**Kick-off: tracked firefighting robot with water cannon**

Refineries and tunnel operators need water on fires that no crew can approach. We will build them a radio-controlled firefighting robot on two tracks. The buyer is an integrator who fits each machine to one site's hoses, radio and workshop. We plan 60 a year. Processes and suppliers are open.

What it must do:

- Throw 115 L/s of water or foam with 10 bar at its inlet, from straight jet to wide fog. Everything that carries water is tested at 24 bar.
- Aim 100° to either side, and from 15° below level to 80° above. Hold its aim without power.
- Stay put under full recoil on wet concrete (friction 0.35), and not tip.
- Pull 14 kN of hose on dry concrete, reach 8 km/h and climb 30°.
- Standing still, drag wreckage toward its nose with 7.5 kN over 10 m.
- Work two hours at full power, and be ready again ten minutes later.
- Be dragged out by 15 kN with its tracks locked.

Limits:

- 2.8 m long, 1.65 m wide and 1.65 m high, with everything that moves in any position.
- 200 mm free under the belly, standing on level ground.
- 2.1 t ready for work.

Surroundings: radiant heat, falling water, rubble, and frost while it stands parked wet. It must cool its own upper body. The operator sees only what the robot shows him, so it must look all round. If the radio link is lost, or anyone presses stop, all drives stop.

Given interfaces: three DN80 Storz supply hoses, and the brigades' 3.5 inch NH thread behind the nozzle.

The designer's answer:

**What the jet asks for**

Recoil comes first. If all 10 bar became speed, the water would leave at 44.7 m/s, and 115 kg/s × 44.7 m/s = 5.1 kN. I design for 5.4 kN. With the nozzle 20° down, 5.1 kN pushes back and 1.8 kN lifts. At 1,900 kg that needs a friction of 5.1 / (18.6 − 1.8) = 0.30. So the robot should not be much lighter, and I spend the mass on steel plate.

The obvious place for the monitor is the roof. There its elevation axis would stand about 1.51 m up, and the raised nozzle would reach 1.96 m, against 1.65 m allowed. I put it low in the nose, in a recess between the two track drives, with its axis at 830 mm. A sideways jet then tips with 5.4 × 0.83 = 4.5 kN·m, and the weight holds with 18.6 × 0.582 = 10.8 kN·m. The price is that hood and work lamps stand in the way of a low sideways jet, and that such a jet also pushes the nose round.

**Power that refills in ten minutes**

A 46 kW diesel at about 70% hydrostatic efficiency gives 32 kW at the belts. A battery for two hours of that holds some 75 kWh and weighs about 500 kg. The mass might fit, but filling it in ten minutes takes 450 kW. So I take the diesel, a tandem closed-circuit pump and two hydraulic travel drives.

The fuel goes inside the track loops, in two lengths of 160 mm square tube: 150 × 150 × 848 mm is 19 L each. At 250 g/kWh the engine burns 13.7 L/h. Between feeds and vent, 119 mm apart in height, both tanks together give about 30 L, which lasts 2.2 h. Both ends of each tank drain through flaps into a 4.3 L collector on the belly, so a holed tank empties alone. Each side guard stands on four bosses on an 8 mm doubler and on one post from the hull, not on the fuel's own wall.

**Tracks**

A stock 280 × 101.6 × 44 rubber belt saves a mould. Nine sprocket bars move it 914 mm a turn, so 164 rpm gives 9.0 km/h. The working radius is 145.5 mm: 1,100 N·m gives 7.6 kN a side, 15.1 kN together. A 30° slope takes 9.3 kN.

Three road wheels a side carry 3.1 kN each. The first two ride on sprung arms. Their springs are compressed by 33 mm at 230 N/mm, which is 7.5 kN on a 118 mm lever against the wheel's 210 mm. A wheel therefore yields only above 4.2 kN, and the robot stands stiff while it shoots level ahead. A steep jet puts some 6 kN on each front wheel and lowers the nose. The last wheel is fixed on a 25 mm plate with four M16 screws and two 16 mm dowels. A sprung idler takes up slack with 2.7 kN on its tensioner.

**Hull and water main**

At 60 a year, laser-cut and folded plate, welded, needs no tooling. The hull sides are 15 mm S355, because drives, arms and tanks all bolt to them. Each side ends in a recovery eye with 22 mm of plate behind a 32 mm hole: 15,000 / (2 × 22 × 15) = 23 MPa.

The water runs through the hull in a 114.3 × 4 mm stainless pipe at 13 m/s. A hose outside would be shorter to fit, but it would lie in the rubble. The pipe is welded to three ribs, so hose drag reaches the hull there and not only through the 6 mm tail plate.

**A monitor that doesn't fight its own jet**

The jet line crosses both the slew and the elevation axis. Each millimetre beside them would cost 5.4 N·m. The drives then carry only weight and friction. Barrel, nozzle and water, about 17 kg at 0.25 m, need 42 N·m in elevation. The motor gives 6 N·m × 36 × 0.42 = 91 N·m at 8°/s. Slewing on a 30° side slope takes about 30 N·m, and 2.5 × 66 × 0.42 gives 69 N·m at 12°/s. Both worms lock themselves, so neither needs a brake.

Pressure is the larger load. At 24 bar the elevation joint is pushed apart with 20 kN. Struts across the bore would choke it, so a tie shaft runs from the barrel's far wall to a taper bearing in the turret. Its weakest neck, 13 mm across, sees 150 MPa in tempered 420 steel. The slew spindle is held down by a 61920 bearing. The water seals of both joints run on stainless steel, and weep holes lead leaks out before bearings and gears. Common pressure-rated lip seals stop at 16 bar at slow speed, short of the 24 bar test, so the tie shaft runs in two that are rated for 40 bar. Even if the wet one pressed on the shaft with its whole width at 24 bar and a friction of 0.5, it would drag with 0.5 × 2.4 × π × 20 × 7 = 530 N. At 10 mm radius that is 5.3 N·m. The weight leaves the lift drive 49 N·m, and under full recoil the joint's bush takes some 5.4 kN × 0.1 × 52 mm = 28 N·m of it, so 21 N·m remain for the seals.

The two elbows are sand-cast in A356-T6 round one core each. Welded bends would not give these S-shaped waterways, and a die does not suit 60 a year. The barrel's narrowest section is about 5,500 mm², 21 m/s. The slew wheel is throated bronze, so its teeth bear along lines: roughly 210 MPa at 70 N·m, an estimate. Its teeth are milled on five axes, which is slow; a gear shop could sink a worm hob into it instead.

A bought screw actuator slides the nozzle's sleeve 60 mm, from jet to fog, and holds by its screw.

**Nose winch, leads and stop**

A bought 24 V winch sits under the monitor. Its 290 N·m pulls 8.3 kN on the top rope layer, at 35 mm radius, and 13 kN on the first. Its box of 6 to 15 mm plate hangs on twelve M8 screws.

Two 12 V batteries feed a sealed control box under the hood. Coiled leads bridge the slew and lift joints. The stop has two channels, each with its own relay. When either opens, the drives lose power and the spring brakes close.

**Building and mending it**

Weld the hull round the water main and paint it. Then come drives, arms, tanks, wheels and tracks; then collector, deck, engine and control box; then winch, monitor from its flange upward, and last the hood. Six belly hatches reach the road arms' end screws and the fuel cocks. Bolted panels open the hood, and a damper comes off by drawing two pins.

**Check against the brief**

- Flow, 115 L/s at 10 bar: to be tested with water and foam, from jet to fog. I estimate 2.5 bar lost before the nozzle.
- 24 bar test: to be done on inlet, main, castings, nozzle and spray lines. The castings' bosses meet the wall in sharp corners that want fillets. These must be on the patterns before the first casting. The tie shaft's seals are rated for 40 bar.
- Aim: ±120° and −20° to +90° each exceed the target. Together it is missed: the full slew opens only with the nozzle at 70° or more, and below 45° the recoil leaves only 5° to either side. Question to the buyer: may the hull turn on its tracks to aim a low jet aside? The nozzle must be raised while it turns, because a low jet takes 0.30 of the 0.35 that wet concrete gives.
- Holding aim without power: met at rest by the self-locking worms, whose lead angle of 4.8° lies below the friction angle of 6.5° behind the 0.42. Whether a shaking jet makes them creep is to be tested.
- Recoil: met for a jet straight ahead, friction 0.30 needed. Missed for a low jet aimed well aside, which also swings the nose round: at right angles, 5.4 kN × 1.69 m about the rear wheels takes a friction of 0.48. So the controller keeps the nozzle within 5° of straight ahead while it points below 45°: 0.30 + 0.48 × sin 5° = 0.34. From 45° up it may slew as far as hood and lamps allow: 0.48 × cos 45° = 0.34, and the jet's push downward adds grip. Both sums rest on the estimated mass: if the scales show less, ballast must make it up. Tipping is met, with a margin of 2.4 with a level sideways jet, and about 2 with the nozzle 20° down.
- Hose pull: 15.1 kN at the belts before rolling losses, but 14 kN needs a friction of 0.75. To be tested.
- Speed: met, 9.0 km/h, though not at full pull.
- 30° slope: met in drive force; grip to be tested.
- Nose pull: met by the winch, 8.3 kN at the least, with 12 m of rope. To stand still at 7.5 kN the tracks need a friction of 0.40, so wet ground is to be tested. On wet concrete the sum says missed: 0.35 × 18.6 = 6.5 kN. Question to the buyer: is that enough there?
- Endurance: met on fuel, 2.2 h; cooling at full power beside a fire is to be tested. Refilling in ten minutes means 3 L/min through one filler: to be tested.
- Recovery: met at the eyes, 23 MPa of shear against the 205 MPa at which S355 yields. A hand pump also frees the brakes.
- Length: met, 2.48 m with the sleeve run out.
- Width: met, 1.48 m over the guard screws.
- Height: met, 1.49 m with the camera tilted.
- Belly: met at rest, 222 mm under the hatches. Under a steep jet it isn't shown: (6 − 4.2) kN on 73 N/mm at the wheel could sink the nose some 25 mm and leave 197 mm, so wheel loads and spring preload have to be worked out. At full bump the front wheels rise 47 mm and take that much away, and beside the tracks the tail arms hang to 86 mm.
- Mass: 1.9 t estimated with fuel and oil; to be weighed.
- Heat: missed: eight spray heads wet bonnet and roof, but not flanks or tracks. More heads must wet these too, as the fuel lies inside the tracks; their number and water have to be worked out. To be tested.
- Falling water and rubble: not shown. The control box is IP66, but the hood has open louvres, so the robot is to be tested under falling water; what a falling block does to the 3 mm hood and its 2 mm aluminium panels has to be worked out.
- Frost: a drip valve drains the main, but about 20 mm of water stays in its bottom. To be tested. The spray hoses rise from a shut valve and stay full, so they need a drain.
- View and stop: met by a pan-tilt camera that turns all round, and by the two-channel stop, which a lost radio link opens too.
- Interfaces: met, three DN80 Storz inlets and the 3.5 inch NH thread.

The model that follows has neither the fillets, the added spray heads nor the spray hoses' drain yet. All three hold up its release, and so do the buyer's two answers.

design.py (build123d, millimetres) builds the pieces and their assembly, and ends with product, the parts list, where each made piece names the folder of its shop programs. Its other words: bodies: what moves as one, the first standing still; joins: how the copies of a body hold; joints: a tree, each at 0 in the pose drawn; stops: copies that meet at the end of a range; loops: pins that close a linkage; couples: gears, screws, belts and cables; rolls: how it runs on the floor; springs: their two ends; cables: drawn only; order: each copy with the way it comes from, and how far; show: about six seconds of the product at work; along: threaded on before the wire is fixed; yearly: how many are made in a year; spec: the ratings, loads, sizes and flows of such a product; drives: what moves each axis; tools: tool points with their payload; tolerances: datums, sizes and fits that matter, by piece. Part 1 of 6:

FILE: design.py
"""Tracked firefighting robot with a low front monitor. The nose is toward -y, the robot's left side at +x."""

import functools
import math

from build123d import *


SIDES = (1, -1)
UP, DOWN, AHEAD, ASTERN, LEFT, RIGHT = (0, 0, 1), (0, 0, -1), (0, -1, 0), (0, 1, 0), (1, 0, 0), (-1, 0, 0)
PITCH = {3: 0.5, 4: 0.7, 5: 0.8, 6: 1.0, 8: 1.25, 10: 1.5, 12: 1.75, 16: 2.0}  # ISO metric coarse threads
CLEAR = {3: 3.4, 4: 4.5, 5: 5.5, 6: 6.6, 8: 9, 10: 11, 12: 13.5, 16: 18}  # ISO 273 clearance holes
CLINCH = {4: 5.4, 5: 6.4, 6: 8.7}  # holes for self-clinching nuts
RING_GRIP = 0.02  # a bearing's ring is so much tighter than its seat
SPIGOT_GRIP = 0.09  # and a large spigot or bush than its socket
BUSH_PLAY = 0.18  # a journal is turned so much under its bush, which closes as it is pressed in

# Hull
HULL_X, SIDE_T = 430, 15
INNER_X = HULL_X - SIDE_T
NOSE_Y, TAIL_Y, BELLY_Z, RIM_Z = 10, 1812, 230, 674
CHIN_Y, CHIN_Z = 240, 352
HOUSING_X, HOUSING_Z, SHOULDER_Y, HOUSING_END_Y = 262, 596, 285, 400
HOUSING_MID = 346
DECK_Z, BULKHEAD_Y, LEDGE_Y = 460, 330, 520
NOSE_T, NOSE_R, BELLY_T, WALL_T = 8, 15, 12, 6
RIB_YS, RIB_Z, RIB_FLANGE, RIB_R = (700, 1250, 1740), 420, 58, 10
BED_T, BED_Y, BED_X = 10, (544, 1798), 410  # machinery deck
BED_Z = RIB_Z + BED_T
TOW_T, TOW_W, TOW_Z, TOW_SCREW_X, TOW_SCREW_ZS = 10, 158, (364, 588), 60, (385, 554)
SHACKLE_Y, SHACKLE_Z, LUG_T = -26, 432, 15
COVER_T, COVER_RUN, COVER_SCREW_RUN, LAMP_RUN = 4, (18, 276), (54, 244), 138
HATCH, HATCH_X, HATCH_YS, HATCH_LAP, HATCH_T = (160, 260), 285, (540, 880, 1420), 30, 8  # service hatches in the belly
SUNK_HEAD = 17.92  # ISO 10642 M8
TAIL_EYE, TAIL_EYE_D, TAIL_EYE_R = (1856, 480), 32, 38  # recovery eyes on the hull's sides

# Water main: 114.3 x 4 pipe; its flanges have the face and bolt circle of ASME B16.5 4 inch class 150
PIPE_D, PIPE_WALL, PIPE_Z, ELBOW_R = 114.3, 4, 316, 152
FLANGE_D, FLANGE_T, FLANGE_PCD, FLANGE_HUB, GASKET_T = 228.6, 20, 190.5, 15, 2
FLANGE_H = FLANGE_HUB + FLANGE_T
FLANGE_SOCKET, RIB_BORE = 116.1, 118  # both take pipe of 115.2, and the ribs 2.5 mm of bow as well
FLANGE_SEAT = PIPE_Z + ELBOW_R - DECK_Z
SPRAY_Y, DRAIN_LEAN, DRAIN_OPENING, RIB_WAY = 470, 60, (105, 20), 220  # the drain leans from the plumb line, over a hole (x, diameter) in the belly

# Track: 280 x 101.6 x 44
TRACK_X, TRACK_W, TRACK_LUGS = 582, 280, 44
CARCASS, TREAD_BAR, TREAD_TOP, TREAD_W = 14, 30, 36, 206
LUG_W, LUG_H, CORD = 100, 36, 4.5
SPROCKET, SPROCKET_R, TEETH, TOOTH_PCD, TOOTH_R, SPROCKET_T = (122, 478), 141, 9, 236, 21, 15
WHEEL_R, WHEEL_W, WHEEL_GAP, RIM_D = 112, 40, 116, 200
WHEEL_Z = TREAD_TOP + WHEEL_R
WHEEL_Y, WHEEL_PITCH = 335, 732
WHEELS = [(WHEEL_Y + k * WHEEL_PITCH, WHEEL_Z) for k in range(3)] + [(1515, 465)]  # three road wheels and the idler
SAG = (1000, 6582, -6000)  # the top run hangs free; round this loop the cords measure the belt's 44 pitches
DRIVE_FLANGE_T, DRIVE_PCD, DRIVE_PILOT, HUB_PCD, HUB_PILOT = 16, 202, 150, 163, 140

# Suspension
ARM_X, ARM_T, ARM_REACH, PIVOT_Z, BUMP = 435, 20, 210, 300, 12
ARM_FACE = ARM_X + ARM_T
EAR, DAMPER_TOP, DAMPER_X, EYE_W, PIN_D = (120, -10), (95, 225), 495, 24, 25
DAMPER_L = math.dist(EAR, DAMPER_TOP)
SPRING_SEATS, PIN_SOCKET, PIN_HEAD = (44, 40), 20, (34, 3)
AXLE_D, BEARING_D, BEARING_W, BEARING_EDGE = 50, 80, 16, 1  # bearing 6010
AXLE_ROOT, AXLE_COLLAR, ARM_END, TAIL_END = 65, 58, 48, 62
HUB_D, HUB_HALF, HUB_SPIGOT, DISC_PCD, DISC_WEB = 124, 80, 92, 108, 12
PIVOT_X, PIVOT_L, PIVOT_D, PIVOT_PCD, PIVOT_FLANGE = 414, 92, 75, 94, (112, 12)
BUSH_D, BUSH_FLANGE, THRUST_D = 56, 2.8, 64
WIPER_BORE, WIPER_D, WIPER_W, WIPER_Z = 60, 68, 5, 8  # the pivot's dirt seal, and its place outside the bush
PIVOT_NIPPLE_D, PIVOT_NIPPLE_AF, GREASE_WAY, GREASE_HOLE = 10, 11, 68, 5
WASHER_T, PLATE_T = 5, 25
IDLER_PIVOT, IDLER_EAR, TENSIONER_FOOT, EAR_END = (1625, 360), (1490, 330), (1660, 170), 28
IDLER_SWING = (-2, 16)  # the idler swings out to take up 32 of the belt; both arms at their bump stops give 26
TAIL_SCREWS, TAIL_DOWELS, TAIL_DOWEL_D = [(-23, 116), (-83, 184), (-163, 116), (-93, 116)], [(-128, 116), (-39, 148)], 16

# Fuel tanks inside the track loops, and the side guards
TANK_X, TANK_Z, TANK_W, TANK_Y, TANK_FOOT, TANK_WALL = 620, 415, 160, (526, 1374), 64, 5  # square tube
TANK_END_T, TANK_END_R, DOUBLER_T, TANK_BOLT = 8, 15, 8, 44
SKID_W, SKID_T, SKID_OVERHANG, SKID_RAMP = 90, 5, 12, (28, 12)
FUEL_PORT, FILL_HOLE, STUB_D, STUB_BORE, STUB_X, FILLER_VALVE_L = (1345, 390), 25, 35, 30, 385, 70
FEED_PORTS, FEED_X, FEED_VALVE_L = [(600, 353), (1295, 353)], 380, 50  # at both ends of each tank's floor
SUMP_AT, SUMP_W, SUMP_H, SUMP_EAR = (-170, 1000), 200, 120, 140  # the collector that both tanks drain into, 4.3 L
VENT_PORT, VENT_D, VENT_BORE, VENT_X = (1040, 472), 16, 12, 385
FILLER_AT, FILLER_D, FILLER_BEND, FILLER_RISE = (-340, 630), 38, 60, 45  # in the tail plate
GUARD_X, GUARD_T, GUARD_RIM = 730, 4, 20
GUARD = [(70, 586, 45), (368, 138, 45), (662, 134, 30), (760, 198, 30), (1815, 158, 25), (1822, 220, 25), (1675, 398, 25), (655, 492, 25), (580, 545, 25)]
GUARD_BOSSES, GUARD_POST = [(565, 468), (925, 440), (1255, 378), (550, 366)], (1325, 292)
BOSS_D, POST_D = 32, 25
SPINE, SPINE_AT, SPINE_FALL = (1540, 40), (965, 369), 6.4  # flat bar behind the guard

# Winch and its box
WINCH_Y, WINCH_Z, WINCH_FOOT, WINCH_BOLTS, ROPE_R = -78, 368, 300, (124, 76), 35
BOX_X, BOX_Y, BOX_Z, CHEEK_T, FACE_T, BACK_T = 88, -140, (272, 531), 15, 6, 8
BOX_SCREWS = [(s * (BOX_X - CHEEK_T / 2), z) for s in SIDES for z in (522, 478, 432, 290)] + [(s * 18, BOX_Z[1] - CHEEK_T / 2) for s in SIDES]
RANGER_Z, EYE_Z, BUTTON = 460, 500, (-62, 470)
FAIRLEAD_Z, FAIRLEAD_BOLT, HOOK_AT = 322, 62, (0, -234, 334)
ROPE_WINDOW, ROPE_WINDOW_Z = (102, 34), 14  # wider than the drum, so the rope meets only the rollers

# Hood
HOOD_T, HOOD_R, HOOD_Y, WAIST_Z, BROW_Z = 3, 3, 341, 872, 919
ROOF_X, ROOF_Y, ROOF_Z = 325, (1027, 1700), 1140
NOTCH_X, NOTCH_Y = (312, 105), 490
RAKE = (ROOF_Z - BROW_Z) / (ROOF_Y[0] - HOOD_Y)
TUMBLE = (HULL_X - ROOF_X) / (ROOF_Z - WAIST_Z)
PANEL_T, PANEL_EDGE, PANEL_LAP = 2, 12, 26
BONNET = [(245, 104), (185, 520), (100, 668), (-100, 668), (-185, 520), (-245, 104), (-105, 200), (105, 200)]  # across, up the slope
FLANK_FRONT = [(575, 20), (535, 50), (590, 110), (1015, 256), (1340, 256), (1035, 20)]  # along, up the facet
FLANK_REAR = [(1075, 20), (1385, 264), (1668, 264), (1760, 20)]
SLAT_PITCH, SLAT_W = 26, 4
RACK_X, RACK_KNEE, RACK_Y, RACK_FOOT, RACK_FLOOR = 648, 506, (515, 1485), (1443, 681), (758, 702)
RACK_SLOTS, RACK_SLOT_Y, RACK_SLOT_PITCH, RACK_SLOT_TOP = 10, 612, 90, 818
RACK_DRAIN, RACK_DRAIN_PITCH, RACK_DRAIN_EDGE = 8, 18, 10
STRAP_YS, STRAP_HOLES = (810, 1305), (40, 24)
SPRAY_HEADS, ROOF_SPRAYS = [(335, 190), (308, 498)], [(300, 1136), (300, 1441)]  # across, and up the slope or along the roof
COWL = (907, 702)  # on the right, beside the batteries
STROBE, BEACON, ANTENNA = (377, 776), (-274, 1585), (452, 1752, 866)
CAMERA_Y, PAN_Z, TILT_Z, CAMERA_X, CAMERA_TILT = 1540, 1256, 1355, 130, 8

# Monitor
SLEW_Y = 113
BASE_Z = DECK_Z + FLANGE_H + GASKET_T
NECK_D, BOWL_D, BOWL_Z, BOWL_COVER_T, COVER_PCD = 140, 166, (572, 656), 8, 154
SWIVEL_D, WATER_D, SWIVEL_Z, WEEP_Z = 100, 88, 529, 542
LOW_RING_D, LOW_RING_W, LOW_RING_Z = 125, 13, 550  # bearing 61820
HIGH_RING_D, HIGH_RING_W, END_FLOAT = 140, 20, 0.2  # bearing 61920
HIGH_RING_Z = BOWL_Z[1] - END_FLOAT - HIGH_RING_W
SLEW_GEAR_Z, TURRET_Z, SOCKET, LEAD_IN, BEAD_Z = 608, 665, 44, 1, 691
SET_DEPTH, LAND, SEAL_DEPTH, SPIGOT_NOSE, SPIGOT_PLAY = 11, 20, 28, 97, 0.1  # a spigot's O-ring lies on its nose, so it passes the screw holes free
DOG_D, DOG_L, DOG_R, DOG_ROOM, GROOVE_W, GROOVE_H = 7, 5, 46, 0.2, 4, 2.3  # the points of the M10 set screws, and the groove of a 3 mm O-ring
MODULE, WORM_D, WORM_LEAD, WORM_L, HELIX, BACKLASH = 2, 24, 6.3, 44, 4.8, 0.25
WORM_NECK, BOND_GAP = 18.5, 0.03  # the shaft beside the thread, and the play of a journal that is bonded into its ring
SLEW_TEETH, LIFT_TEETH, GEAR_W = 66, 36, 16
SLEW_CENTRES, LIFT_CENTRES = 78.4, 48.3
SLEW_BORE, SLEW_THROAT_D, SLEW_RIM_D, SLEW_ROOM_D = 108, 136.4, 138.4, 139.9  # the slew wheel, and its room in the base
SLEW_SPAN, LIFT_SPAN, JOURNAL, WORM_BEARING, WORM_BEARING_W, WORM_TANG, WORM_REACH = 62, 31, 15, 32, 9, 10, 17  # bearings 7002
WORM_SEAT, SHIM_T = WORM_BEARING + 0.01, 0.5  # a sliding seat; the shim is chosen for 0.02 to 0.05 of end float
WORM_BOX_X, WORM_BOX_Y, WORM_BOX_H, WINDOW_Y, WINDOW_H = 77, (52, 108), 74, 63, 30
SPOT_D, BOWL_SPOT_Y, WEEP_SPOT = 8, 75.5, 35  # spot faces where a drill starts on a slope: under the worm box, and so far along the turret's weep hole
LIFT_Y, LIFT_Z, ELEVATION = 25, 830, 20
JOINT_X, BUSH_RIM, PAD_X, LIFT_GEAR_X, CASE_X, LID_X = -14, 2.5, 80, 102, 128, 152
BARREL_X = JOINT_X - BUSH_RIM - 0.2
LID_SEAT, LID_R, LID_GASKET, CASE_PCD = 10, 10, 1, 66
CASE_Y, CASE_Z = (-47, 93), (-95, 46)  # about the elevation axis
WHEEL_ROOM_D = 79
TRUNNION_D, TRUNNION_BORE, TRUNNION_SEAT, TRUNNION_L, BUSH_L, TRUNNION_BUSH_D = 105, 98, 30, 25, 15, 110
SHAFT_D, TAPER_D, TAPER_X, TAPER_W = 20, 47, 66, 15.25  # bearing 30204
ANCHOR_X, ANCHOR_D, ANCHOR_T, ANCHOR_PCD, ANCHOR_PILOT, TIE_D = -100, 62, 10, 46, (20, 3), 25  # the tie shaft's flange on the barrel's far wall
LIP_SEAL_XS, LIP_SEAL_D, LIP_SEAL_W, WEEP_X, WEEP_D, BOSS_X = (42, 58), 30, 7, 52, 26, 39
# Rows of the two cast elbows: along, across from and to, through from and to, fullness, parting
TURRET_ROWS = [(TURRET_Z - 4, -67, 67, -67, 67, 2, 0), (700, -67, 67, -67, 67, 2, 0), (725, -82, 65, -58, 70, 2, 0), (750, -110, 54, -36, 74, 2.1, 0), (780, -142, 30, -15, 77, 2.2, 0),
               (815, -159, -4, -12, 78, 2.2, 0), (902, -160, -14, -12, 78, 2.2, 0)]
TURRET_ROOM = [(TURRET_Z - 4, -44, 44, -44, 44, 2, 0), (700, -44, 44, -44, 44, 2, 0), (725, -64, 50, -40, 54, 2, 0), (750, -94, 42, -20, 63, 2.1, 0), (780, -129, 18, -4, 67, 2.2, 0),
               (815, -148, -15, -3, 68, 2.2, 0), (892, -150, -24, -3, 68, 2.2, 0)]
BARREL_ROWS = [(-70, -125, -6, -71, 71, 2.2, 0), (15, -125, -6, -71, 71, 2.2, 0), (50, -123, -2, -70, 70, 2.2, 0), (78, -114, 36, -70, 70, 2.4, 0), (102, -98, 57, -68, 68, 2.4, 0),
               (124, -77, 63, -65, 65, 2.2, 0), (144, -65, 63, -64, 64, 2, 0), (162, -63, 63, -63, 63, 2, 0)]
BARREL_ROOM = [(-60, -115, -16, -61, 61, 2.2, 0), (15, -115, -16, -61, 61, 2.2, 0), (50, -113, -14, -60, 60, 2.2, 0), (78, -103, 22, -60, 60, 2.4, 0), (102, -85, 42, -57, 57, 2.4, 0),
               (120, -64, 44, -51, 51, 2.2, 0), (134, -44, 44, -44, 44, 2, 0), (162, -43, 43, -43, 43, 2, 0)]
SWING_R, SWING_FILLET, SWING_WALL, JOINT_FACE_D = 77, 16, 8, 140  # the barrel's hollow for the turret
COLLAR_D, GAUGE_AT, LAMP_POSTS, POST_TOP = 128, (100, -12), [(-8, -100), (-8, -62)], 84

# Grease nipple, DIN 71412 A
GREASE_NIPPLE_D = 6  # thread, major diameter
GREASE_NIPPLE_DEEP = 5.5  # length of the thread
GREASE_NIPPLE_AF = 7  # hexagon, across flats
GREASE_NIPPLE_BODY = 3  # height of the hexagon
GREASE_NIPPLE_ANGLE = 0  # the head's lean from the thread's axis
GREASE_NIPPLE_Z = 3  # height at which the head's axis leaves the thread's
GREASE_NIPPLE_OUT = 0  # along the head's axis to its foot
GREASE_NIPPLE_HEAD = 6.5  # diameter of the head's bead, which the coupler grips

# Nozzle, along the jet from the elevation axis
MOUTH_U, STUB_SOCKET, ROOT_U, SPIDER_U, SPIDER_T, LIP_U, BAFFLE_U, FACE_U = 158, 26, 164, 188, 15, 370, 380, 418
NOZZLE_BORE, STUB_LAND, STUB_SEAL = 94, 18, 22
FIRE_THREAD, FIRE_PITCH = 107.8, 4.233  # 3.5 inch NH
BODY_D, SLEEVE_D, BELL_D, SLEEVE_U, BAND_U, STROKE = 123.8, 132, 156, 256, (349, 367), 30  # the sleeve slides so far ahead for a straight jet, and so far back for a wide fog
ACTUATOR_V, ACTUATOR_TURN, LUG_US, LUG_SCREW = 100, 18, (200, 370), 17
PIN_SEAT_D, PIN_SEAT_DEPTH, PIN_THREAD, TETHER_THREAD = 15, 0.4, 4.7, 7.2  # the spot face under each pin lug's shoulder, and the depths of the blind threads

# Engine bay
CRANK_Z, BELL_Y, MOUNT_X, MOUNT_YS, MOUNT_H, FOOT_T = 640, 960, 215, (1100, 1500), 40, 12
PUMP_Y, PUMP_BOLTS, PUMP_PILOT = 610, 146, 101.6  # SAE B
COOLER_Y, CAN_X, CAN_Y, CAN_Z = 1640, 335, 1300, 530
FAN_Y, FAN_Z, FAN_RING, SHROUD_DEPTH, SHROUD_T = 1590, 770, (400, 20), 35, 2
COOLER_STUBS = [(240, 965, 16), (240, 925, 16), (-190, 955, 32), (200, 580, 32)]  # x, z and diameter: oil in and out, coolant in and out
HEADER_AT, HEADER, HEADER_CAP = (160, 1075), (160, 90, 80), 52  # the coolant's expansion tank
BREATHER_AT = (-310, 1040)
OIL_AT, OIL_SIZE, OIL_WALL = (270, 770), (250, 330, 400), 3
BATTERY_X, BATTERY_Y, BATTERY, POST_X, POST_Y = -270, 770, (242, 175, 190), 101, 60  # EN 50342-2 size L2
MAT_T, BATTERY_STOP = 3, (12, 300, 10)
BATTERY_TOP = MAT_T + BATTERY[2]
BRIDGE_T, BRIDGE_W, BRIDGE_HALF, BRIDGE_FOOT = 5, 160, 181, 39
CABINET, CABINET_T, CABINET_LID_H, CABINET_POST, CABINET_BOSS = (160, 360, 100), 4, 20, (46, 154), 8
MOUNTING_PLATE, MOUNTING_T = (148, 304), 2
ENTRY, ENTRY_Z, ENTRY_PITCH = (84, 34), 55, (10, 14)  # the window of a cable entry plate, and the grid of its ports
BULKHEAD_T, BULKHEAD_GAP, CORE_X, CORE_Z = 3, 3, 262, (470, 985)
BULKHEAD_HOLE = 7  # ISO 273 coarse, for the M6 screws into the cooler's frame
CABINET_Z = BED_Z + BATTERY_TOP + BRIDGE_T
BOARD_T, SPACER_H = 2, 6
MAIN_BOARD, MAIN_BOARD_Y, MAIN_BOARD_HOLES = (140, 190), -56, [(x, y) for x in (-65, 65) for y in (-78, 90)] + [(0, -48), (0, 66)]
MONITOR_BOARD = [(-32, -62), (-14, -80), (60, -80), (78, -62), (78, 13), (60, 31), (-14, 31), (-32, 13)]  # about the elevation axis
MONITOR_BOARD_HOLES = [(-12, -73), (71, -59), (71, 10), (-26, -44)]
PLUGS = {"monitor": (8, -58), "left work lamp": (24, -58), "left pickup": (40, -58), "spray valve": (56, -58), "left strobe": (8, -38), "left pump": (24, -38), "right pump": (40, -38),
         "brake valve": (56, -38), "winch": (-8, -58), "ranger": (-24, -58), "driving camera": (-40, -58), "winch button": (-56, -58), "monitor lamp": (-8, -38), "right work lamp": (-24, -38),
         "right pickup": (-40, -38), "right strobe": (-56, -38), "supply": (-52, 78), "beacon": (-36, 78), "right tail lamp": (-22, 78), "right radio": (-8, 78), "left radio": (8, 78),
         "left tail lamp": (24, 78), "stop": (38, 78), "engine": (54, 78), "camera": (52, 60), "lift pump": (46, 88), "level": (12, 88), "radio stop": (-12, 88)}  # on the main board
MONITOR_PLUGS = {"lead": (8, -54), "lift motor": (8, -70), "actuator": (-22, 12)}
STOP_AT, ISOLATOR_AT, FUSES_AT, TAIL_LAMP = (-130, 600), (130, 600), (-220, 520), (240, 610)
FUSE_BODY, TOW_PUMP_AT = (60, 72, 34), (280, 372)


# ---------------------------------------------------------------- places

def at(point, way=UP, x_dir=None):
    """A place whose z points along way."""
    return Location(Plane(origin=point, z_dir=way, x_dir=x_dir or (ASTERN if abs(Vector(way).normalized().X) > 0.9 else Vector(LEFT) - Vector(way).normalized() * Vector(way).normalized().X)))


def round_about(pcd, count, z=0.0, first=0.0):
    """Places on a bolt circle."""
    return [Rot(Z=first + k * 360 / count) * Pos(pcd / 2, 0, z) for k in range(count)]


def radial(r, z, angles):
    """Places round the z axis that point outward."""
    return [Rot(Z=a) * at((r, 0, z), LEFT) for a in angles]


def within(outer, inner):
    return [a * b for a in outer for b in inner]


def lifted(places, z):
    return within(places, [Pos(Z=z)])


FLIP = Rot(X=180)


def behind(places, wall):
    """Places on the far face of a wall, which point the other way."""
    return within(places, [Pos(Z=-wall) * FLIP])


def inset(points, by):
    """A polygon drawn in all round."""
    turn = math.copysign(1, sum(a[0] * b[1] - a[1] * b[0] for a, b in zip(points, points[1:] + points[:1])))
    out = []
    for before, here, after in zip(points[-1:] + points, points, points[1:] + points[:1]):
        n1, n2 = (Vector(a[1] - b[1], b[0] - a[0]).normalized() * turn for a, b in ((before, here), (here, after)))
        corner = Vector(here[:2]) + (n1 + n2) * (by / (1 + n1.dot(n2)))
        out.append((corner.X, corner.Y))
    return out


def along_edges(points, pitch):
    """Even steps along each side of a polygon, from corner to corner."""
    steps = [(a, b, max(round(math.dist(a, b) / pitch), 1)) for a, b in zip(points, points[1:] + points[:1])]
    return [Pos(a[0] + (b[0] - a[0]) * k / n, a[1] + (b[1] - a[1]) * k / n) for a, b, n in steps for k in range(n)]


# ---------------------------------------------------------------- features

def rounded_wire(points, r=0):
    """A closed polygon of (x, y) or (x, y, corner radius)."""
    corners = []
    for before, here, after in zip(points[-1:] + points, points, points[1:] + points[:1]):
        p, radius = Vector(here[:2]), here[2] if len(here) > 2 else r
        a, b = (Vector(before[:2]) - p).normalized(), (Vector(after[:2]) - p).normalized()
        half = math.radians(a.get_angle(b)) / 2
        corners.append((p + a * (radius / math.tan(half)), p + (a + b).normalized() * (radius / math.sin(half) - radius), p + b * (radius / math.tan(half))) if radius else (p,))
    edges = []
    for here, after in zip(corners, corners[1:] + corners[:1]):
        edges += [Edge.make_three_point_arc(*here)] * (len(here) > 1) if len(here) > 1 else []
        if (after[0] - here[-1]).length > 1e-6:
            edges.append(Edge.make_line(here[-1], after[0]))
    return Wire(edges)


def outline(points, r=0, mode=Mode.ADD):
    """Sketches a polygon with rounded corners."""
    add(Face(rounded_wire(list(points), r)), mode=mode)


def wrap_edges(circles, grow=0.0):
    """Arcs and tangents anticlockwise round circles (x, y, r); a negative r presses from outside."""
    circles = [(Vector(x, y), r + grow) for x, y, r in circles]
    normals = []
    for (a, ra), (b, rb) in zip(circles, circles[1:] + circles[:1]):
        normals.append((b - a).normalized().rotate(Axis.Z, -math.degrees(math.acos((ra - rb) / (b - a).length))))
    edges = []
    for k, (c, r) in enumerate(circles):
        n0, n1, (c1, r1) = normals[k - 1], normals[k], circles[(k + 1) % len(circles)]
        edges += [Edge.make_tangent_arc(c + n0 * r, n0.rotate(Axis.Z, 90), c + n1 * r), Edge.make_line(c + n1 * r, c1 + n1 * r1)]
    return edges


def wrap(circles, grow=0.0, mode=Mode.ADD):
    """Sketches the area that a band round the circles encloses."""
    add(Face(Wire(wrap_edges(circles, grow))), mode=mode)


def turned(profile, place=Location(), mode=Mode.ADD):
    """Revolves a half section of (radius, z) about the z axis of place."""
    add(Solid.revolve(Plane.XZ * Face(rounded_wire(list(profile))), 360, Axis.Z).moved(place), mode=mode)


def stepped(steps, c=0.5):
    """The side of a shaft or bore, from (diameter, from, to) steps; both ends and the outer corners are chamfered by c (negative in a bore)."""
    out, way = [], math.copysign(1, c)
    for k, (d, z0, z1) in enumerate(steps):
        for z, other, into in ((z0, steps[k - 1][0] if k else None, 1), (z1, steps[k + 1][0] if k + 1 < len(steps) else None, -1)):
            size = abs(c) if other is None or (d - other) * way / 2 > 2 * abs(c) else 0
            out += [(d / 2 - way * size, z), (d / 2, z + into * size)][::into] if size else [(d / 2, z)]
    return out


def shaft(steps, c=0.5):
    """Turns a solid stepped shaft."""
    turned([(0, steps[0][1]), *stepped(steps, c), (0, steps[-1][2])])


def sleeve(outside, inside, c=0.5):
    """Turns a stepped ring."""
    turned(stepped(outside, c) + stepped(inside, -c)[::-1])


def block(x, y, z, r=0, about=Axis.Z, mode=Mode.ADD):
    """A box between the limits (from, to) on each axis; its edges along about are rounded by r."""
    (x0, x1), (y0, y1), (z0, z1) = sorted(x), sorted(y), sorted(z)
    solid = Solid.make_box(x1 - x0, y1 - y0, z1 - z0, Plane(origin=(x0, y0, z0)))
    add(solid.fillet(r, solid.edges().filter_by(about)) if r else solid, mode=mode)


def rod(a, b, d, mode=Mode.ADD):
    """A cylinder from a to b."""
    add(Solid.make_cylinder(d / 2, (Vector(b) - Vector(a)).length, Plane(origin=a, z_dir=Vector(b) - Vector(a))), mode=mode)


def hexagon(place, across, height, mode=Mode.ADD):
    corners = [Vector(across / math.sqrt(3), 0).rotate(Axis.Z, 60 * k) for k in range(6)]
    add(Solid.extrude(Face(Wire.make_polygon(corners)), (0, 0, height)).moved(place), mode=mode)


def holes(places, d, depth, above=1.0):
    """Drills down the z axis of each place."""
    add([Solid.make_cylinder(d / 2, depth + above, Plane(origin=(0, 0, -depth))).moved(p) for p in places], mode=Mode.SUBTRACT)


def socket(place, d, depth):
    """A bored seat with a lead-in."""
    turned([(0, 0), (d / 2 + LEAD_IN, 0), (d / 2, -LEAD_IN), (d / 2, -depth), (0, -depth)], place, Mode.SUBTRACT)


def tapped(places, m, depth, above=1.0):
    """Blind tapped holes: the thread at its major diameter, and the tap drill two pitches deeper."""
    holes(places, m, depth, above)
    holes(places, round(m - PITCH[m], 1), depth + 2 * PITCH[m], above)


def folded(facets, t, r, outward):
    """Folds sheet of thickness t with inside radius r. Each facet is a polygon of (x, y, z) or (x, y, z, corner radius) on the face that looks
    outward; every facet after the first begins with its bend edge, which lies on an edge of an earlier one."""
    corners = [[Vector(p[:3]) for p in facet] for facet in facets]
    normals = [sum((a.cross(b) for a, b in zip(c, c[1:] + c[:1])), Vector()).normalized() for c in corners]
    senses, bends = [math.copysign(1, normals[0].dot(Vector(outward)))], []
    for k, child in enumerate(corners[1:], 1):
        way = (child[1] - child[0]).normalized()
        on_line = lambda p: (p - child[0]).cross(way).length < 0.01
        j, i = next((j, i) for j, c in enumerate(corners[:k]) for i in range(len(c))
                    if on_line(c[i - 1]) and on_line(c[i]) and (c[i - 1] - (child[0] + child[1]) / 2).dot(c[i] - (child[0] + child[1]) / 2) < 0)
        along = math.copysign(1, (corners[j][i] - corners[j][i - 1]).dot(way))
        senses.append(-senses[j] * along)
        into_parent, into_child, normal = normals[j].cross(way) * along, normals[k].cross(way), normals[j] * senses[j]
        angle, convex = 180 - into_parent.get_angle(into_child), into_child.dot(normal) < 0
        bends.append((j, i, k, way, into_parent, into_child, normal, angle, convex, (r + t * convex) * math.tan(math.radians(angle / 2))))
    for j, i, k, way, into_parent, into_child, _, _, _, setback in bends:
        for c, end, into in ((corners[j], i, into_parent), (corners[k], 1, into_child)):
            for here, beside in ((end - 1, end - 2), (end, (end + 1) % len(c))):
                c[here] += (c[beside] - c[here]) * (setback / (c[beside] - c[here]).dot(into))
    solids = []
    for j, i, k, way, into_parent, _, normal, angle, convex, setback in bends:
        edges = [(c, sorted(ends, key=lambda e: c[e].dot(way))) for c, ends in ((corners[j], (i - 1, i)), (corners[k], (0, 1)))]
        span = max(c[e[0]].dot(way) for c, e in edges), min(c[e[1]].dot(way) for c, e in edges)
        for c, ends in edges:
            for e, limit in zip(ends, span):
                c[e] += way * (limit - c[e].dot(way)) * (abs(limit - c[e].dot(way)) < 2 * t + setback)
        a, b = (corners[j][i] + way * (limit - corners[j][i].dot(way)) for limit in span)
        axis = Axis(a - normal * (r + t) if convex else a + normal * r, into_parent.cross(normal) * (1 if convex else -1))
        solids.append(Solid.revolve(Face(Wire.make_polygon([a, b, b - normal * t, a - normal * t])), angle, axis))
    for facet, c, normal, sense in zip(facets, corners, normals, senses):
        plane = Plane(origin=c[0], z_dir=normal)
        flat = [(*tuple(plane.to_local_coords(p))[:2], *given[3:]) for p, given in zip(c, facet)]
        solids.append(Solid.extrude(plane * Face(rounded_wire(flat)), normal * (-t * sense)))
    add(solids[0].fuse(*solids[1:], tol=1e-4))


def strip(path, t, r, outward):
    """Folds a band through a list of bend edges (a, b)."""
    folded([[a, b, d, c] for (a, b), (c, d) in zip(path, path[1:])], t, r, outward)


def oval(x, y0, y1, z0, z1, n, mid):
    """The section of an elbow at x: y0 to y1 wide at its parting, z0 to z1 high, with 3 degrees of draft; n is its fullness (2 is an ellipse)."""
    y, half, edges = (y0 + y1) / 2, (y1 - y0) / 2, []
    for high in (z1 - mid, z0 - mid):
        lean = min(0.05 * abs(high), 0.6 * half)
        turns = [k * math.pi / 12 for k in range(13)]
        rise = [abs(math.sin(t)) ** (2 / n) * (0 < k < 12) for k, t in enumerate(turns)]
        points = [Vector(x, y + (half - lean * h * (1 - h)) * math.copysign(abs(math.cos(t)) ** (2 / n), round(math.cos(t), 9)), mid + high * h) for t, h in zip(turns, rise)]
        ways = [Vector(0, -lean, way * high).normalized() * (points[1] - points[0]).length for way in (1, -1)]
        edges.append(Edge.make_spline(points, ways, parameters=list(range(13)), scale=False))
    return Wire(edges)


def flowing(rows, start=0, end=0, count=24):
    """A smooth solid along x through rows (x, y0, y1, z0, z1, n, mid); start and end close it with a dome of that depth."""
    def dome(row, depth):
        x, y0, y1, z0, z1, n, mid = row
        y = (y0 + y1) / 2
        return [(x + depth * (1 - math.sqrt(1 - f * f)), y + (y0 - y) * f, y + (y1 - y) * f, z0 * f, z1 * f, n, mid) for f in (0.12, 0.25, 0.4, 0.55, 0.7, 0.82, 0.92, 0.98, 1)]

    rows = (dome(rows[0], start) if start else rows[:1]) + rows[1:-1] + (dome(rows[-1], -end)[::-1] if end else rows[-1:])
    steps = [math.hypot(b[0] - a[0], max(abs(v - u) for u, v in zip(a[1:5], b[1:5]))) for a, b in zip(rows, rows[1:])]
    rates = [[(v - u) / h for u, v in zip(a, b)] for a, b, h in zip(rows, rows[1:], steps)]
    slopes = [rates[0], *([2 * p * q / (p + q) if p * q > 0 else 0 for p, q in zip(a, b)] for a, b in zip(rates, rates[1:])), rates[-1]]
    sections = []
    for i in range(count):
        s, k = i * sum(steps) / (count - 1), 0
        while k < len(steps) - 1 and s > steps[k]:
            s, k = s - steps[k], k + 1
        t, h = s / steps[k], steps[k]
        sections.append(oval(*((1 + 2 * t) * (1 - t) ** 2 * a + t * (1 - t) ** 2 * h * p + t * t * (3 - 2 * t) * b + t * t * (t - 1) * h * q for a, b, p, q in zip(rows[k], rows[k + 1], slopes[k], slopes[k + 1]))))
    return Solid.make_loft(sections)


def helical_teeth(teeth, z):
    """The toothed rim of a worm wheel, GEAR_W wide about z, with a tooth on +x at its lower face."""
    slope = math.radians(HELIX)
    r = MODULE * teeth / 2 / math.cos(slope)
    pressure = math.atan(math.tan(math.radians(20)) / math.cos(slope))
    base, involute = r * math.cos(pressure), lambda a: math.tan(a) - a
    half = lambda radius: math.degrees(math.pi / 2 / teeth - BACKLASH / 2 / r + involute(pressure) - involute(math.acos(min(base / radius, 1))))
    radii, edges = (r - 1.25 * MODULE, r, r + MODULE), []
    for k in range(teeth):
        flank = lambda tooth, side: [Vector(radius, 0, z - GEAR_W / 2).rotate(Axis.Z, tooth * 360 / teeth + side * half(radius)) for radius in radii]
        rising, falling = flank(k, -1), flank(k, 1)[::-1]
        edges += [Edge.make_three_point_arc(*rising), Edge.make_line(rising[-1], falling[0]), Edge.make_three_point_arc(*falling), Edge.make_line(falling[-1], flank(k + 1, -1)[0])]
    add(Solid.extrude_linear_with_rotation(Face(Wire(edges)), (0, 0, 0), (0, 0, GEAR_W), math.degrees(GEAR_W * math.tan(slope) / r)))


# ---------------------------------------------------------------- standard parts

def cap_screw(m, length):
    """ISO 4762."""
    head, key = {3: (5.5, 2.5), 4: (7, 3), 5: (8.5, 4), 6: (10, 5), 8: (13, 6), 10: (16, 8), 12: (18, 10), 16: (24, 14)}[m]
    with BuildPart() as part:
        turned([(0, -length), (m / 2 - 0.6, -length), (m / 2, 0.6 - length), (m / 2, 0), (head / 2, 0), (head / 2, 0.9 * m), (0.45 * head, m), (0, m)])
        hexagon(Pos(Z=0.45 * m), key, m, Mode.SUBTRACT)
    return part.part


def button_screw(m, length):
    """ISO 7380."""
    head, key = {3: (5.7, 2), 4: (7.6, 2.5), 5: (9.5, 3), 6: (10.5, 4), 8: (14, 5)}[m]
    with BuildPart() as part:
        turned([(0, -length), (m / 2 - 0.6, -length), (m / 2, 0.6 - length), (m / 2, 0), (head / 2, 0), (head / 2, 0.08 * m), (0.42 * head, 0.3 * m), (0.62 * key, 0.55 * m), (0, 0.55 * m)])
        hexagon(Pos(Z=0.15 * m), key, m, Mode.SUBTRACT)
    return part.part


def sunk_screw(length):
    """ISO 10642 M8; the top of its head is z = 0."""
    r = SUNK_HEAD / 2
    with BuildPart() as part:
        turned([(0, -length), (3.4, -length), (4, 0.6 - length), (4, 4 - r), (r, 0), (0, 0)])
        hexagon(Pos(Z=-3.5), 5, 4, Mode.SUBTRACT)
    return part.part


def hex_bolt(m, length):
    """ISO 4017."""
    with BuildPart() as part:
        shaft([(m, -length, 1)], 0.6)
        hexagon(Pos(), 1.5 * m, 0.625 * m)
    return part.part


def nut(m, across, height):
    with BuildPart() as part:
        hexagon(Pos(), across, height)
        holes([Pos(Z=height)], m, height)
    return part.part


def lock_nut():
    """ISO 7040 M16."""
    with BuildPart() as part:
        add(nut(16, 24, 14.8))
        turned([(8, 14.8), (11.3, 14.8), (11.3, 17.9), (9.6, 19.6), (8, 19.6)])
    return part.part


def clinch_nut(m):
    """The body stands on z = 0, the shank goes down into the sheet."""
    body, height = {4: (7.9, 2), 5: (8.7, 2), 6: (11, 4)}[m]
    with BuildPart() as part:
        turned([(m / 2, -0.9), (CLINCH[m] / 2, -0.9), (CLINCH[m] / 2, 0), (body / 2, 0), (body / 2, height), (m / 2, height)])
    return part.part


def dowel(d, length):
    """ISO 2338."""
    with BuildPart() as part:
        shaft([(d, 0, length)], 0.6)
    return part.part


def ring(bore, outside, width):
    """A washer, a spacer or the ring of a bearing, standing on z = 0."""
    with BuildPart() as part:
        with BuildSketch():
            Circle(outside / 2)
            Circle(bore / 2, mode=Mode.SUBTRACT)
        extrude(amount=width)
    return part.part


def race(bore, outside, width, outer):
    """A ring of a ball bearing, standing on z = 0. The row of balls stands with the inner ring, and lies in the outer ring's groove"""
    play, ball = 0.15 if outer else -0.15, (outside - bore) / 8
    pitch, seat, half = (bore + outside) / 4 + play, (outside if outer else bore) / 2, ball + play
    with BuildPart() as part:
        turned([(seat, 0), (pitch, 0), (pitch, width / 2 - half), (pitch + ball, width / 2 - half), (pitch + ball, width / 2 + half), (pitch, width / 2 + half), (pitch, width), (seat, width)])
    return part.part


def flanged_bush(bore, outside, length, rim, rim_t):
    """The flange stands on z = 0, the body goes down."""
    with BuildPart() as part:
        turned([(bore / 2, -length), (outside / 2 - 0.5, -length), (outside / 2, 1 - length), (outside / 2, 0), (rim / 2, 0), (rim / 2, rim_t), (bore / 2, rim_t)])
    return part.part


def o_ring(bore, cord):
    with BuildPart() as part:
        Torus((bore + cord) / 2, cord / 2)
    return part.part


def parallel_key(length):
    """DIN 6885 A, 6 x 6."""
    with BuildPart() as part:
        with BuildSketch():
            SlotOverall(length, 6)
        extrude(amount=6)
    return part.part


def grommet(hole, bore, wall):
    """An open grommet in a wall below z = 0."""
    with BuildPart() as part:
        turned([(bore / 2, -wall - 2), (hole / 2, -wall - 2), (hole / 2 + 1, -wall), (hole / 2, -wall), (hole / 2, 0), (hole / 2 + 3, 0), (hole / 2 + 3, 2), (bore / 2, 2)])
    return part.part


# ---------------------------------------------------------------- hull

def on_side(s, y, z, x=HULL_X):
    """A place on the robot's left (1) or right (-1) that points outward."""
    return at((s * x, y, z), (s, 0, 0))


def both(points, x=HULL_X):
    return [on_side(s, y, z, x) for s in SIDES for y, z in points]


ARMS = [(s, way, WHEELS[k][0] - way * ARM_REACH) for s in SIDES for k, way in ((0, -1), (1, 1))]  # side, the way to the wheel, pivot
DRIVE_RING = round_about(DRIVE_PCD, 8, first=22.5)
PIVOT_RING = round_about(PIVOT_PCD, 4, first=45)
TAIL_HOLES, TAIL_PINS = ([(WHEELS[2][0] + y, WHEELS[2][1] + z) for y, z in points] for points in (TAIL_SCREWS, TAIL_DOWELS))
TANK_HOLES = [(y + way * TANK_BOLT, TANK_Z + z) for y, way in zip(TANK_Y, (-1, 1)) for z in (-34, 34)]
STRAP_LOW, STRAP_HIGH = ([(y + dy * STRAP_HOLES[0] / 2, RIM_Z + dz * STRAP_HOLES[1] / 2) for y in STRAP_YS for dy in SIDES] for dz in (-1, 1))
DAMPER_POSTS = [(y + way * DAMPER_TOP[0], PIVOT_Z + DAMPER_TOP[1]) for _, way, y in ARMS[:2]]
SLOPE = Location(Plane(origin=(0, NOSE_Y, HOUSING_Z), x_dir=LEFT, z_dir=(0, HOUSING_Z - RIM_Z, SHOULDER_Y - NOSE_Y)))
COVERS = [SLOPE * Pos(s * HOUSING_MID, 0) for s in SIDES]
COVER_HOLES = [Pos(s * TOW_SCREW_X, run, COVER_T) for s in SIDES for run in COVER_SCREW_RUN]
TOW_PLATES = [Pos(s * HOUSING_MID, 0, 0) for s in SIDES]
TOW_HOLES = [at((s * TOW_SCREW_X, 0, z), AHEAD) for s in SIDES for z in TOW_SCREW_ZS]
BACK_SCREWS = [at((s * x, NOSE_Y - BACK_T, z), AHEAD) for s in SIDES for x, z in ((58, 384), (58, 413), (58, 442), (155, 446), (177, 422), (177, 380))]
NOSE_GROMMET = at((0, NOSE_Y, 432), AHEAD)
BULKHEAD_GROMMETS = [at((s * 200, BULKHEAD_Y, 610), AHEAD) for s in SIDES]
FUEL_GROMMETS, VENT_GROMMETS, GROMMET_WALL = both([FUEL_PORT]), both([VENT_PORT, *FEED_PORTS]), 4
# The screws in the monitor's recess and the winch box hold the clips of the looms behind the plates; the clips are left out
WALL_CLIP = (45, 581)
DECK_CLIPS = [Pos(s * x, 43, DECK_Z) for s in SIDES for x in (100, 218)] + [at((s * 35, BULKHEAD_Y, 642), AHEAD) for s in SIDES]
FUEL_FILLER = at((FILLER_AT[0], TAIL_Y, FILLER_AT[1]), ASTERN, UP)
DRAIN_COCKS = [at((s * RIB_WAY, TAIL_Y, PIPE_Z), ASTERN) for s in SIDES]  # for the hydraulic oil and the engine's
RIB_HOLES = [Pos(x, RIB_FLANGE - 22, BED_Z) for x in (-385, -100, 100, 385)]
BED_SCREWS = within([Pos(Y=RIB_YS[0])], RIB_HOLES[1:3]) + within([Pos(Y=y) for y in RIB_YS[1:]], RIB_HOLES)
FLANGES = [Pos(0, SLEW_Y, DECK_Z), at((0, TAIL_Y, PIPE_Z), ASTERN)]
FLANGE_RING = round_about(FLANGE_PCD, 8, first=22.5)
SPRAY_SOCKETS = [Pos(0, SPRAY_Y, PIPE_Z) * Rot(Y=turn) * Pos(Z=PIPE_D / 2) for turn in (0, 180 - DRAIN_LEAN)]  # the lower one drains the waterway, inside the hull
STOP_BUTTON, ISOLATOR = (at((x, TAIL_Y, z), ASTERN) for x, z in (STOP_AT, ISOLATOR_AT))
TAIL_LAMPS = [at((s * TAIL_LAMP[0], TAIL_Y, TAIL_LAMP[1]), ASTERN) for s in SIDES]
MARKER_HOLES = [Pos(s * 37, 0, 4) for s in SIDES]
FUSE_BOX, TOW_PUMP = (at((x, TAIL_Y, z), ASTERN) for x, z in (FUSES_AT, TOW_PUMP_AT))
FUSE_SCREWS = [Pos(s * 41, 0, 4) for s in SIDES]
HATCHES = [at((s * HATCH_X, y, BELLY_Z), DOWN) for s in SIDES for y in HATCH_YS]
HATCH_HOLES = [Pos(x * (HATCH[0] / 2 + 8), y * (HATCH[1] / 2 + 8), HATCH_T) for x in SIDES for y in SIDES]
SUMP, SUMP_FEET = Pos(*SUMP_AT, BELLY_Z + BELLY_T), [Pos(0, s * SUMP_EAR, WALL_T) for s in SIDES]
EXHAUST_Z = 500

def make_hull_side():
    face = lambda points: [on_side(1, y, z, SIDE_T) for y, z in points]
    with BuildPart() as part:
        with BuildSketch(Plane.YZ):
            corner, (y, z), r = NOSE_R + NOSE_T, TAIL_EYE, TAIL_EYE_R
            ear = [(TAIL_Y, z - 2 * r, 20), (y + r, z - 22, 30), (y + r, z + 22, 30), (TAIL_Y, z + 2 * r, 20)]
            outline([(NOSE_Y, CHIN_Z, corner), (CHIN_Y, BELLY_Z), (TAIL_Y, BELLY_Z), *ear, (TAIL_Y, RIM_Z), (SHOULDER_Y, RIM_Z, corner), (NOSE_Y, HOUSING_Z, corner)])
        extrude(amount=SIDE_T)
        holes(face([SPROCKET]), DRIVE_PILOT + 0.5, SIDE_T)
        holes(within(face([SPROCKET]), DRIVE_RING), 10, SIDE_T)
        pivots = face([(y, PIVOT_Z) for _, _, y in ARMS[:2]] + [IDLER_PIVOT])
        holes(pivots, PIVOT_D + 0.5, SIDE_T)
        holes(within(pivots, PIVOT_RING) + face(TANK_HOLES), 10, SIDE_T)
        holes(face(TAIL_HOLES), 16, SIDE_T)
        holes(face([TAIL_EYE]), TAIL_EYE_D, SIDE_T)
        holes(face(TAIL_PINS), TAIL_DOWEL_D - RING_GRIP, SIDE_T)
        holes(face(DAMPER_POSTS), PIN_D + 0.5, SIDE_T)
        holes(face([FUEL_PORT]), STUB_D + 2 * GROMMET_WALL, SIDE_T)
        holes(face([VENT_PORT, *FEED_PORTS]), VENT_D + 2 * GROMMET_WALL, SIDE_T)
        holes(face(STRAP_LOW), 6, SIDE_T)
    return part.part


def make_nose_plate():
    """Glacis, front wall, and the tops of the two drive housings."""
    w, facets = INNER_X, []
    for s in SIDES:
        inner, outer = s * HOUSING_X, s * w
        facets += [[(inner, NOSE_Y, HOUSING_Z), (outer, NOSE_Y, HOUSING_Z), (outer, SHOULDER_Y, RIM_Z), (inner, SHOULDER_Y, RIM_Z)],
                   [(inner, SHOULDER_Y, RIM_Z), (outer, SHOULDER_Y, RIM_Z), (outer, HOUSING_END_Y, RIM_Z), (inner, HOUSING_END_Y, RIM_Z)]]
    front = [(-w, CHIN_Z), (w, CHIN_Z), (w, HOUSING_Z), (HOUSING_X, HOUSING_Z), (HOUSING_X, DECK_Z), (-HOUSING_X, DECK_Z), (-HOUSING_X, HOUSING_Z), (-w, HOUSING_Z)]
    with BuildPart() as part:
        folded([[(x, NOSE_Y, z) for x, z in front], [(-w, NOSE_Y, CHIN_Z), (w, NOSE_Y, CHIN_Z), (w, CHIN_Y, BELLY_Z), (-w, CHIN_Y, BELLY_Z)], *facets], NOSE_T, NOSE_R, AHEAD)
        with BuildSketch(*[Plane(cover * Pos(0, sum(COVER_RUN) / 2)) for cover in COVERS]):  # hatch to the drive's ports
            RectangleRounded(84, 150, 15)
        extrude(amount=-NOSE_T, mode=Mode.SUBTRACT)
        holes(within(COVERS, COVER_HOLES), 8, COVER_T + NOSE_T)
        holes(within(TOW_PLATES, TOW_HOLES), CLEAR[10], TOW_T + NOSE_T)
        holes(BACK_SCREWS, 8, BACK_T + NOSE_T)
        holes([NOSE_GROMMET], 32, NOSE_T)
    return part.part


def make_belly_plate():
    own = lambda places: within([Pos(Z=-BELLY_Z)], places)
    with BuildPart() as part:
        block((-INNER_X, INNER_X), (CHIN_Y + 3.8, TAIL_Y), (0, BELLY_T))
        with BuildSketch(*[Plane(hatch) for hatch in own(HATCHES)]):  # under the pivots and the fuel joints
            RectangleRounded(*HATCH, 30)
        extrude(amount=-BELLY_T, mode=Mode.SUBTRACT)
        holes(own(within(HATCHES, HATCH_HOLES) + within([SUMP], SUMP_FEET)), 8, HATCH_T + BELLY_T)
        holes([Pos(DRAIN_OPENING[0], SPRAY_Y, BELLY_T)], DRAIN_OPENING[1], BELLY_T)  # under the water main's drain valve
    return part.part


def hatch_blank():
    with BuildPart() as part:
        with BuildSketch():
            RectangleRounded(HATCH[0] + 2 * HATCH_LAP, HATCH[1] + 2 * HATCH_LAP, 22)
            Circle(7, mode=Mode.SUBTRACT)  # the bilge drains here
        extrude(amount=HATCH_T)
        holes(HATCH_HOLES, CLEAR[8], HATCH_T)
    return part.part


def make_belly_hatch():
    """Its screws are sunk, so that rubble can't shear their heads."""
    with BuildPart() as part:
        add(hatch_blank())
        with Locations(*HATCH_HOLES):
            CounterSinkHole(CLEAR[8] / 2, SUNK_HEAD / 2, counter_sink_angle=90)
    return part.part


def make_tail_plate():
    with BuildPart() as part:
        block((-INNER_X, INNER_X), (TAIL_Y - WALL_T, TAIL_Y), (BELLY_Z + BELLY_T, RIM_Z))
        holes(FLANGES[1:], 126, WALL_T)
        holes([STOP_BUTTON, ISOLATOR, TOW_PUMP, *DRAIN_COCKS], 22.4, WALL_T)
        with BuildSketch(Plane(FUSE_BOX)):
            RectangleRounded(FUSE_BODY[0] + 1, FUSE_BODY[1] + 1, 5)
        extrude(amount=-WALL_T, mode=Mode.SUBTRACT)
        holes([FUEL_FILLER], FILLER_D + 0.4, WALL_T)
        holes([at((CAN_X, TAIL_Y, EXHAUST_Z), ASTERN)], 56, WALL_T)
        holes(TAIL_LAMPS, 12, WALL_T)
        holes(within(TAIL_LAMPS, MARKER_HOLES) + within([FUSE_BOX], FUSE_SCREWS), 4, WALL_T + 4)
    return part.part


def make_housing_wall():
    drop = NOSE_T * math.hypot(1, (RIM_Z - HOUSING_Z) / (SHOULDER_Y - NOSE_Y))
    rise = (RIM_Z - HOUSING_Z) / (SHOULDER_Y - NOSE_Y)
    with BuildPart() as part:
        with BuildSketch(Plane.YZ):
            outline([(NOSE_Y + NOSE_T, DECK_Z - 20), (HOUSING_END_Y, DECK_Z - 20), (HOUSING_END_Y, RIM_Z - NOSE_T), (SHOULDER_Y + (drop - NOSE_T) / rise, RIM_Z - NOSE_T, NOSE_R),
                     (NOSE_Y + NOSE_T, HOUSING_Z + NOSE_T * rise - drop, NOSE_R)])
        extrude(amount=WALL_T)
        holes([on_side(1, *WALL_CLIP, WALL_T)], 6, WALL_T)
    return part.part


def make_monitor_deck():
    """Floor and bulkhead of the monitor's recess, and the ledge under the hood's front."""
    path = [(NOSE_Y + NOSE_T, DECK_Z), (BULKHEAD_Y, DECK_Z), (BULKHEAD_Y, RIM_Z), (LEDGE_Y, RIM_Z)]
    with BuildPart() as part:
        strip([((-HOUSING_X, y, z), (HOUSING_X, y, z)) for y, z in path], NOSE_T, NOSE_R, UP)
        holes(FLANGES[:1], 126, NOSE_T)
        holes(BULKHEAD_GROMMETS, 32, NOSE_T)
        holes(DECK_CLIPS, 6, NOSE_T)
    return part.part


def make_rib():
    path = [(0, BELLY_Z + BELLY_T), (0, RIB_Z), (RIB_FLANGE, RIB_Z)]
    with BuildPart() as part:
        strip([((-INNER_X, y, z), (INNER_X, y, z)) for y, z in path], NOSE_T, RIB_R, AHEAD)
        holes([at((0, 0, PIPE_Z + (RIB_BORE - PIPE_D) / 2 - 0.15), AHEAD)], RIB_BORE, NOSE_T)  # the main lies in the bottom of its hole, and is welded there
        holes([at((TOW_PUMP_AT[0], 0, TOW_PUMP_AT[1]), AHEAD)], 28, NOSE_T)
        holes([at((s * RIB_WAY, 0, PIPE_Z), AHEAD) for s in SIDES], 80, NOSE_T)
        holes(RIB_HOLES, 8, BED_T + NOSE_T)
    return part.part


def make_water_main():
    with BuildPart() as part:
        with BuildSketch(Plane.XZ.offset(-SLEW_Y - ELBOW_R)):
            Circle(PIPE_D / 2)
            Circle(PIPE_D / 2 - PIPE_WALL, mode=Mode.SUBTRACT)
        extrude(amount=SLEW_Y + ELBOW_R - TAIL_Y - FLANGE_SEAT)
        holes(within([Pos(Z=-PIPE_Z)], SPRAY_SOCKETS), 22, 10)
    return part.part


def make_pipe_elbow():
    with BuildPart() as part:
        with BuildSketch(Plane.XZ):
            with Locations((0, -ELBOW_R)):
                Circle(PIPE_D / 2)
                Circle(PIPE_D / 2 - PIPE_WALL, mode=Mode.SUBTRACT)
        revolve(axis=Axis((0, 0, 0), RIGHT), revolution_arc=90)
    return part.part


def make_pipe_flange():
    """It mates with ASME B16.5 4 inch class 150; it is tapped M16, and has a socket for the pipe."""
    with BuildPart() as part:
        sleeve([(146, 0, FLANGE_HUB), (FLANGE_D, FLANGE_HUB, FLANGE_H)], [(FLANGE_SOCKET, 0, FLANGE_SEAT), (PIPE_D - 2 * PIPE_WALL, FLANGE_SEAT, FLANGE_H)], 1)
        holes(lifted(FLANGE_RING, FLANGE_H), 16, FLANGE_T)
    return part.part


def make_flange_gasket():
    with BuildPart() as part:
        with BuildSketch():
            Circle(FLANGE_D / 2)
            Circle(PIPE_D / 2 - PIPE_WALL, mode=Mode.SUBTRACT)
            with Locations(*FLANGE_RING):
                Circle(9.5, mode=Mode.SUBTRACT)
        extrude(amount=GASKET_T)
    return part.part


def make_spray_socket():
    with BuildPart() as part:
        sleeve([(21.8, -4, 0), (28, 0, 34)], [(14, -4, 14), (16, 14, 34)])
    return part.part


def make_spray_valve():
    with BuildPart() as part:
        rod((0, 0, -12), (0, 0, 0), 16)
        block((-18, 18), (-18, 18), (0, 34), 4)
        rod((0, 0, 34), (0, 0, 74), 32)
        rod((0, 18, 17), (0, 34, 17), 16)
        rod((0, 0, -12), (0, 0, 20), 8, Mode.SUBTRACT)
    return part.part


def make_drain_valve():
    """Its ball shuts under pressure, and falls open when the hoses come off."""
    with BuildPart() as part:
        shaft([(16, -12, 0), (22, 0, 20)])
        hexagon(Pos(), 24, 8)
        holes([Pos(Z=20)], 9, 32)
    return part.part


def make_drain_cock():
    with BuildPart() as part:
        add(panel_switch([(15, 0), (15, 6), (12, 6), (12, 30, 2)], 22, WALL_T))
        block((-4, 4), (-24, 24), (12, 22), 3)
        holes([Pos(Z=30)], 10, WALL_T + 60)
    return part.part


def make_inlet():
    """Three DN80 Storz couplings with clappers on one flange."""
    fork = 110
    with BuildPart() as part:
        rod((0, 0, 0), (0, 0, FLANGE_T), FLANGE_D)
        rod((0, 0, FLANGE_T), (0, 0, fork), 122)
        with Locations((0, 0, fork + 20)):
            Box(380, 104, 80)
        fillet(part.edges().filter_by(Axis.Z).filter_by(lambda e: abs(e.center().X) > 180), 45)
        with Locations(*[(x, 0, fork + 60) for x in (-136, 0, 136)]):
            turned([(0, 0), (46, 0), (46, 14), (62, 14), (62, 36), (0, 36)])
        holes([Pos(Z=fork)], 104, fork)
        block((-176, 176), (-42, 42), (fork - 10, fork + 50), 38, mode=Mode.SUBTRACT)
        holes([Pos(x, 0, fork + 96) for x in (-136, 0, 136)], 76, 50)
        holes(lifted(FLANGE_RING, FLANGE_T), 19, FLANGE_T)
    return part.part
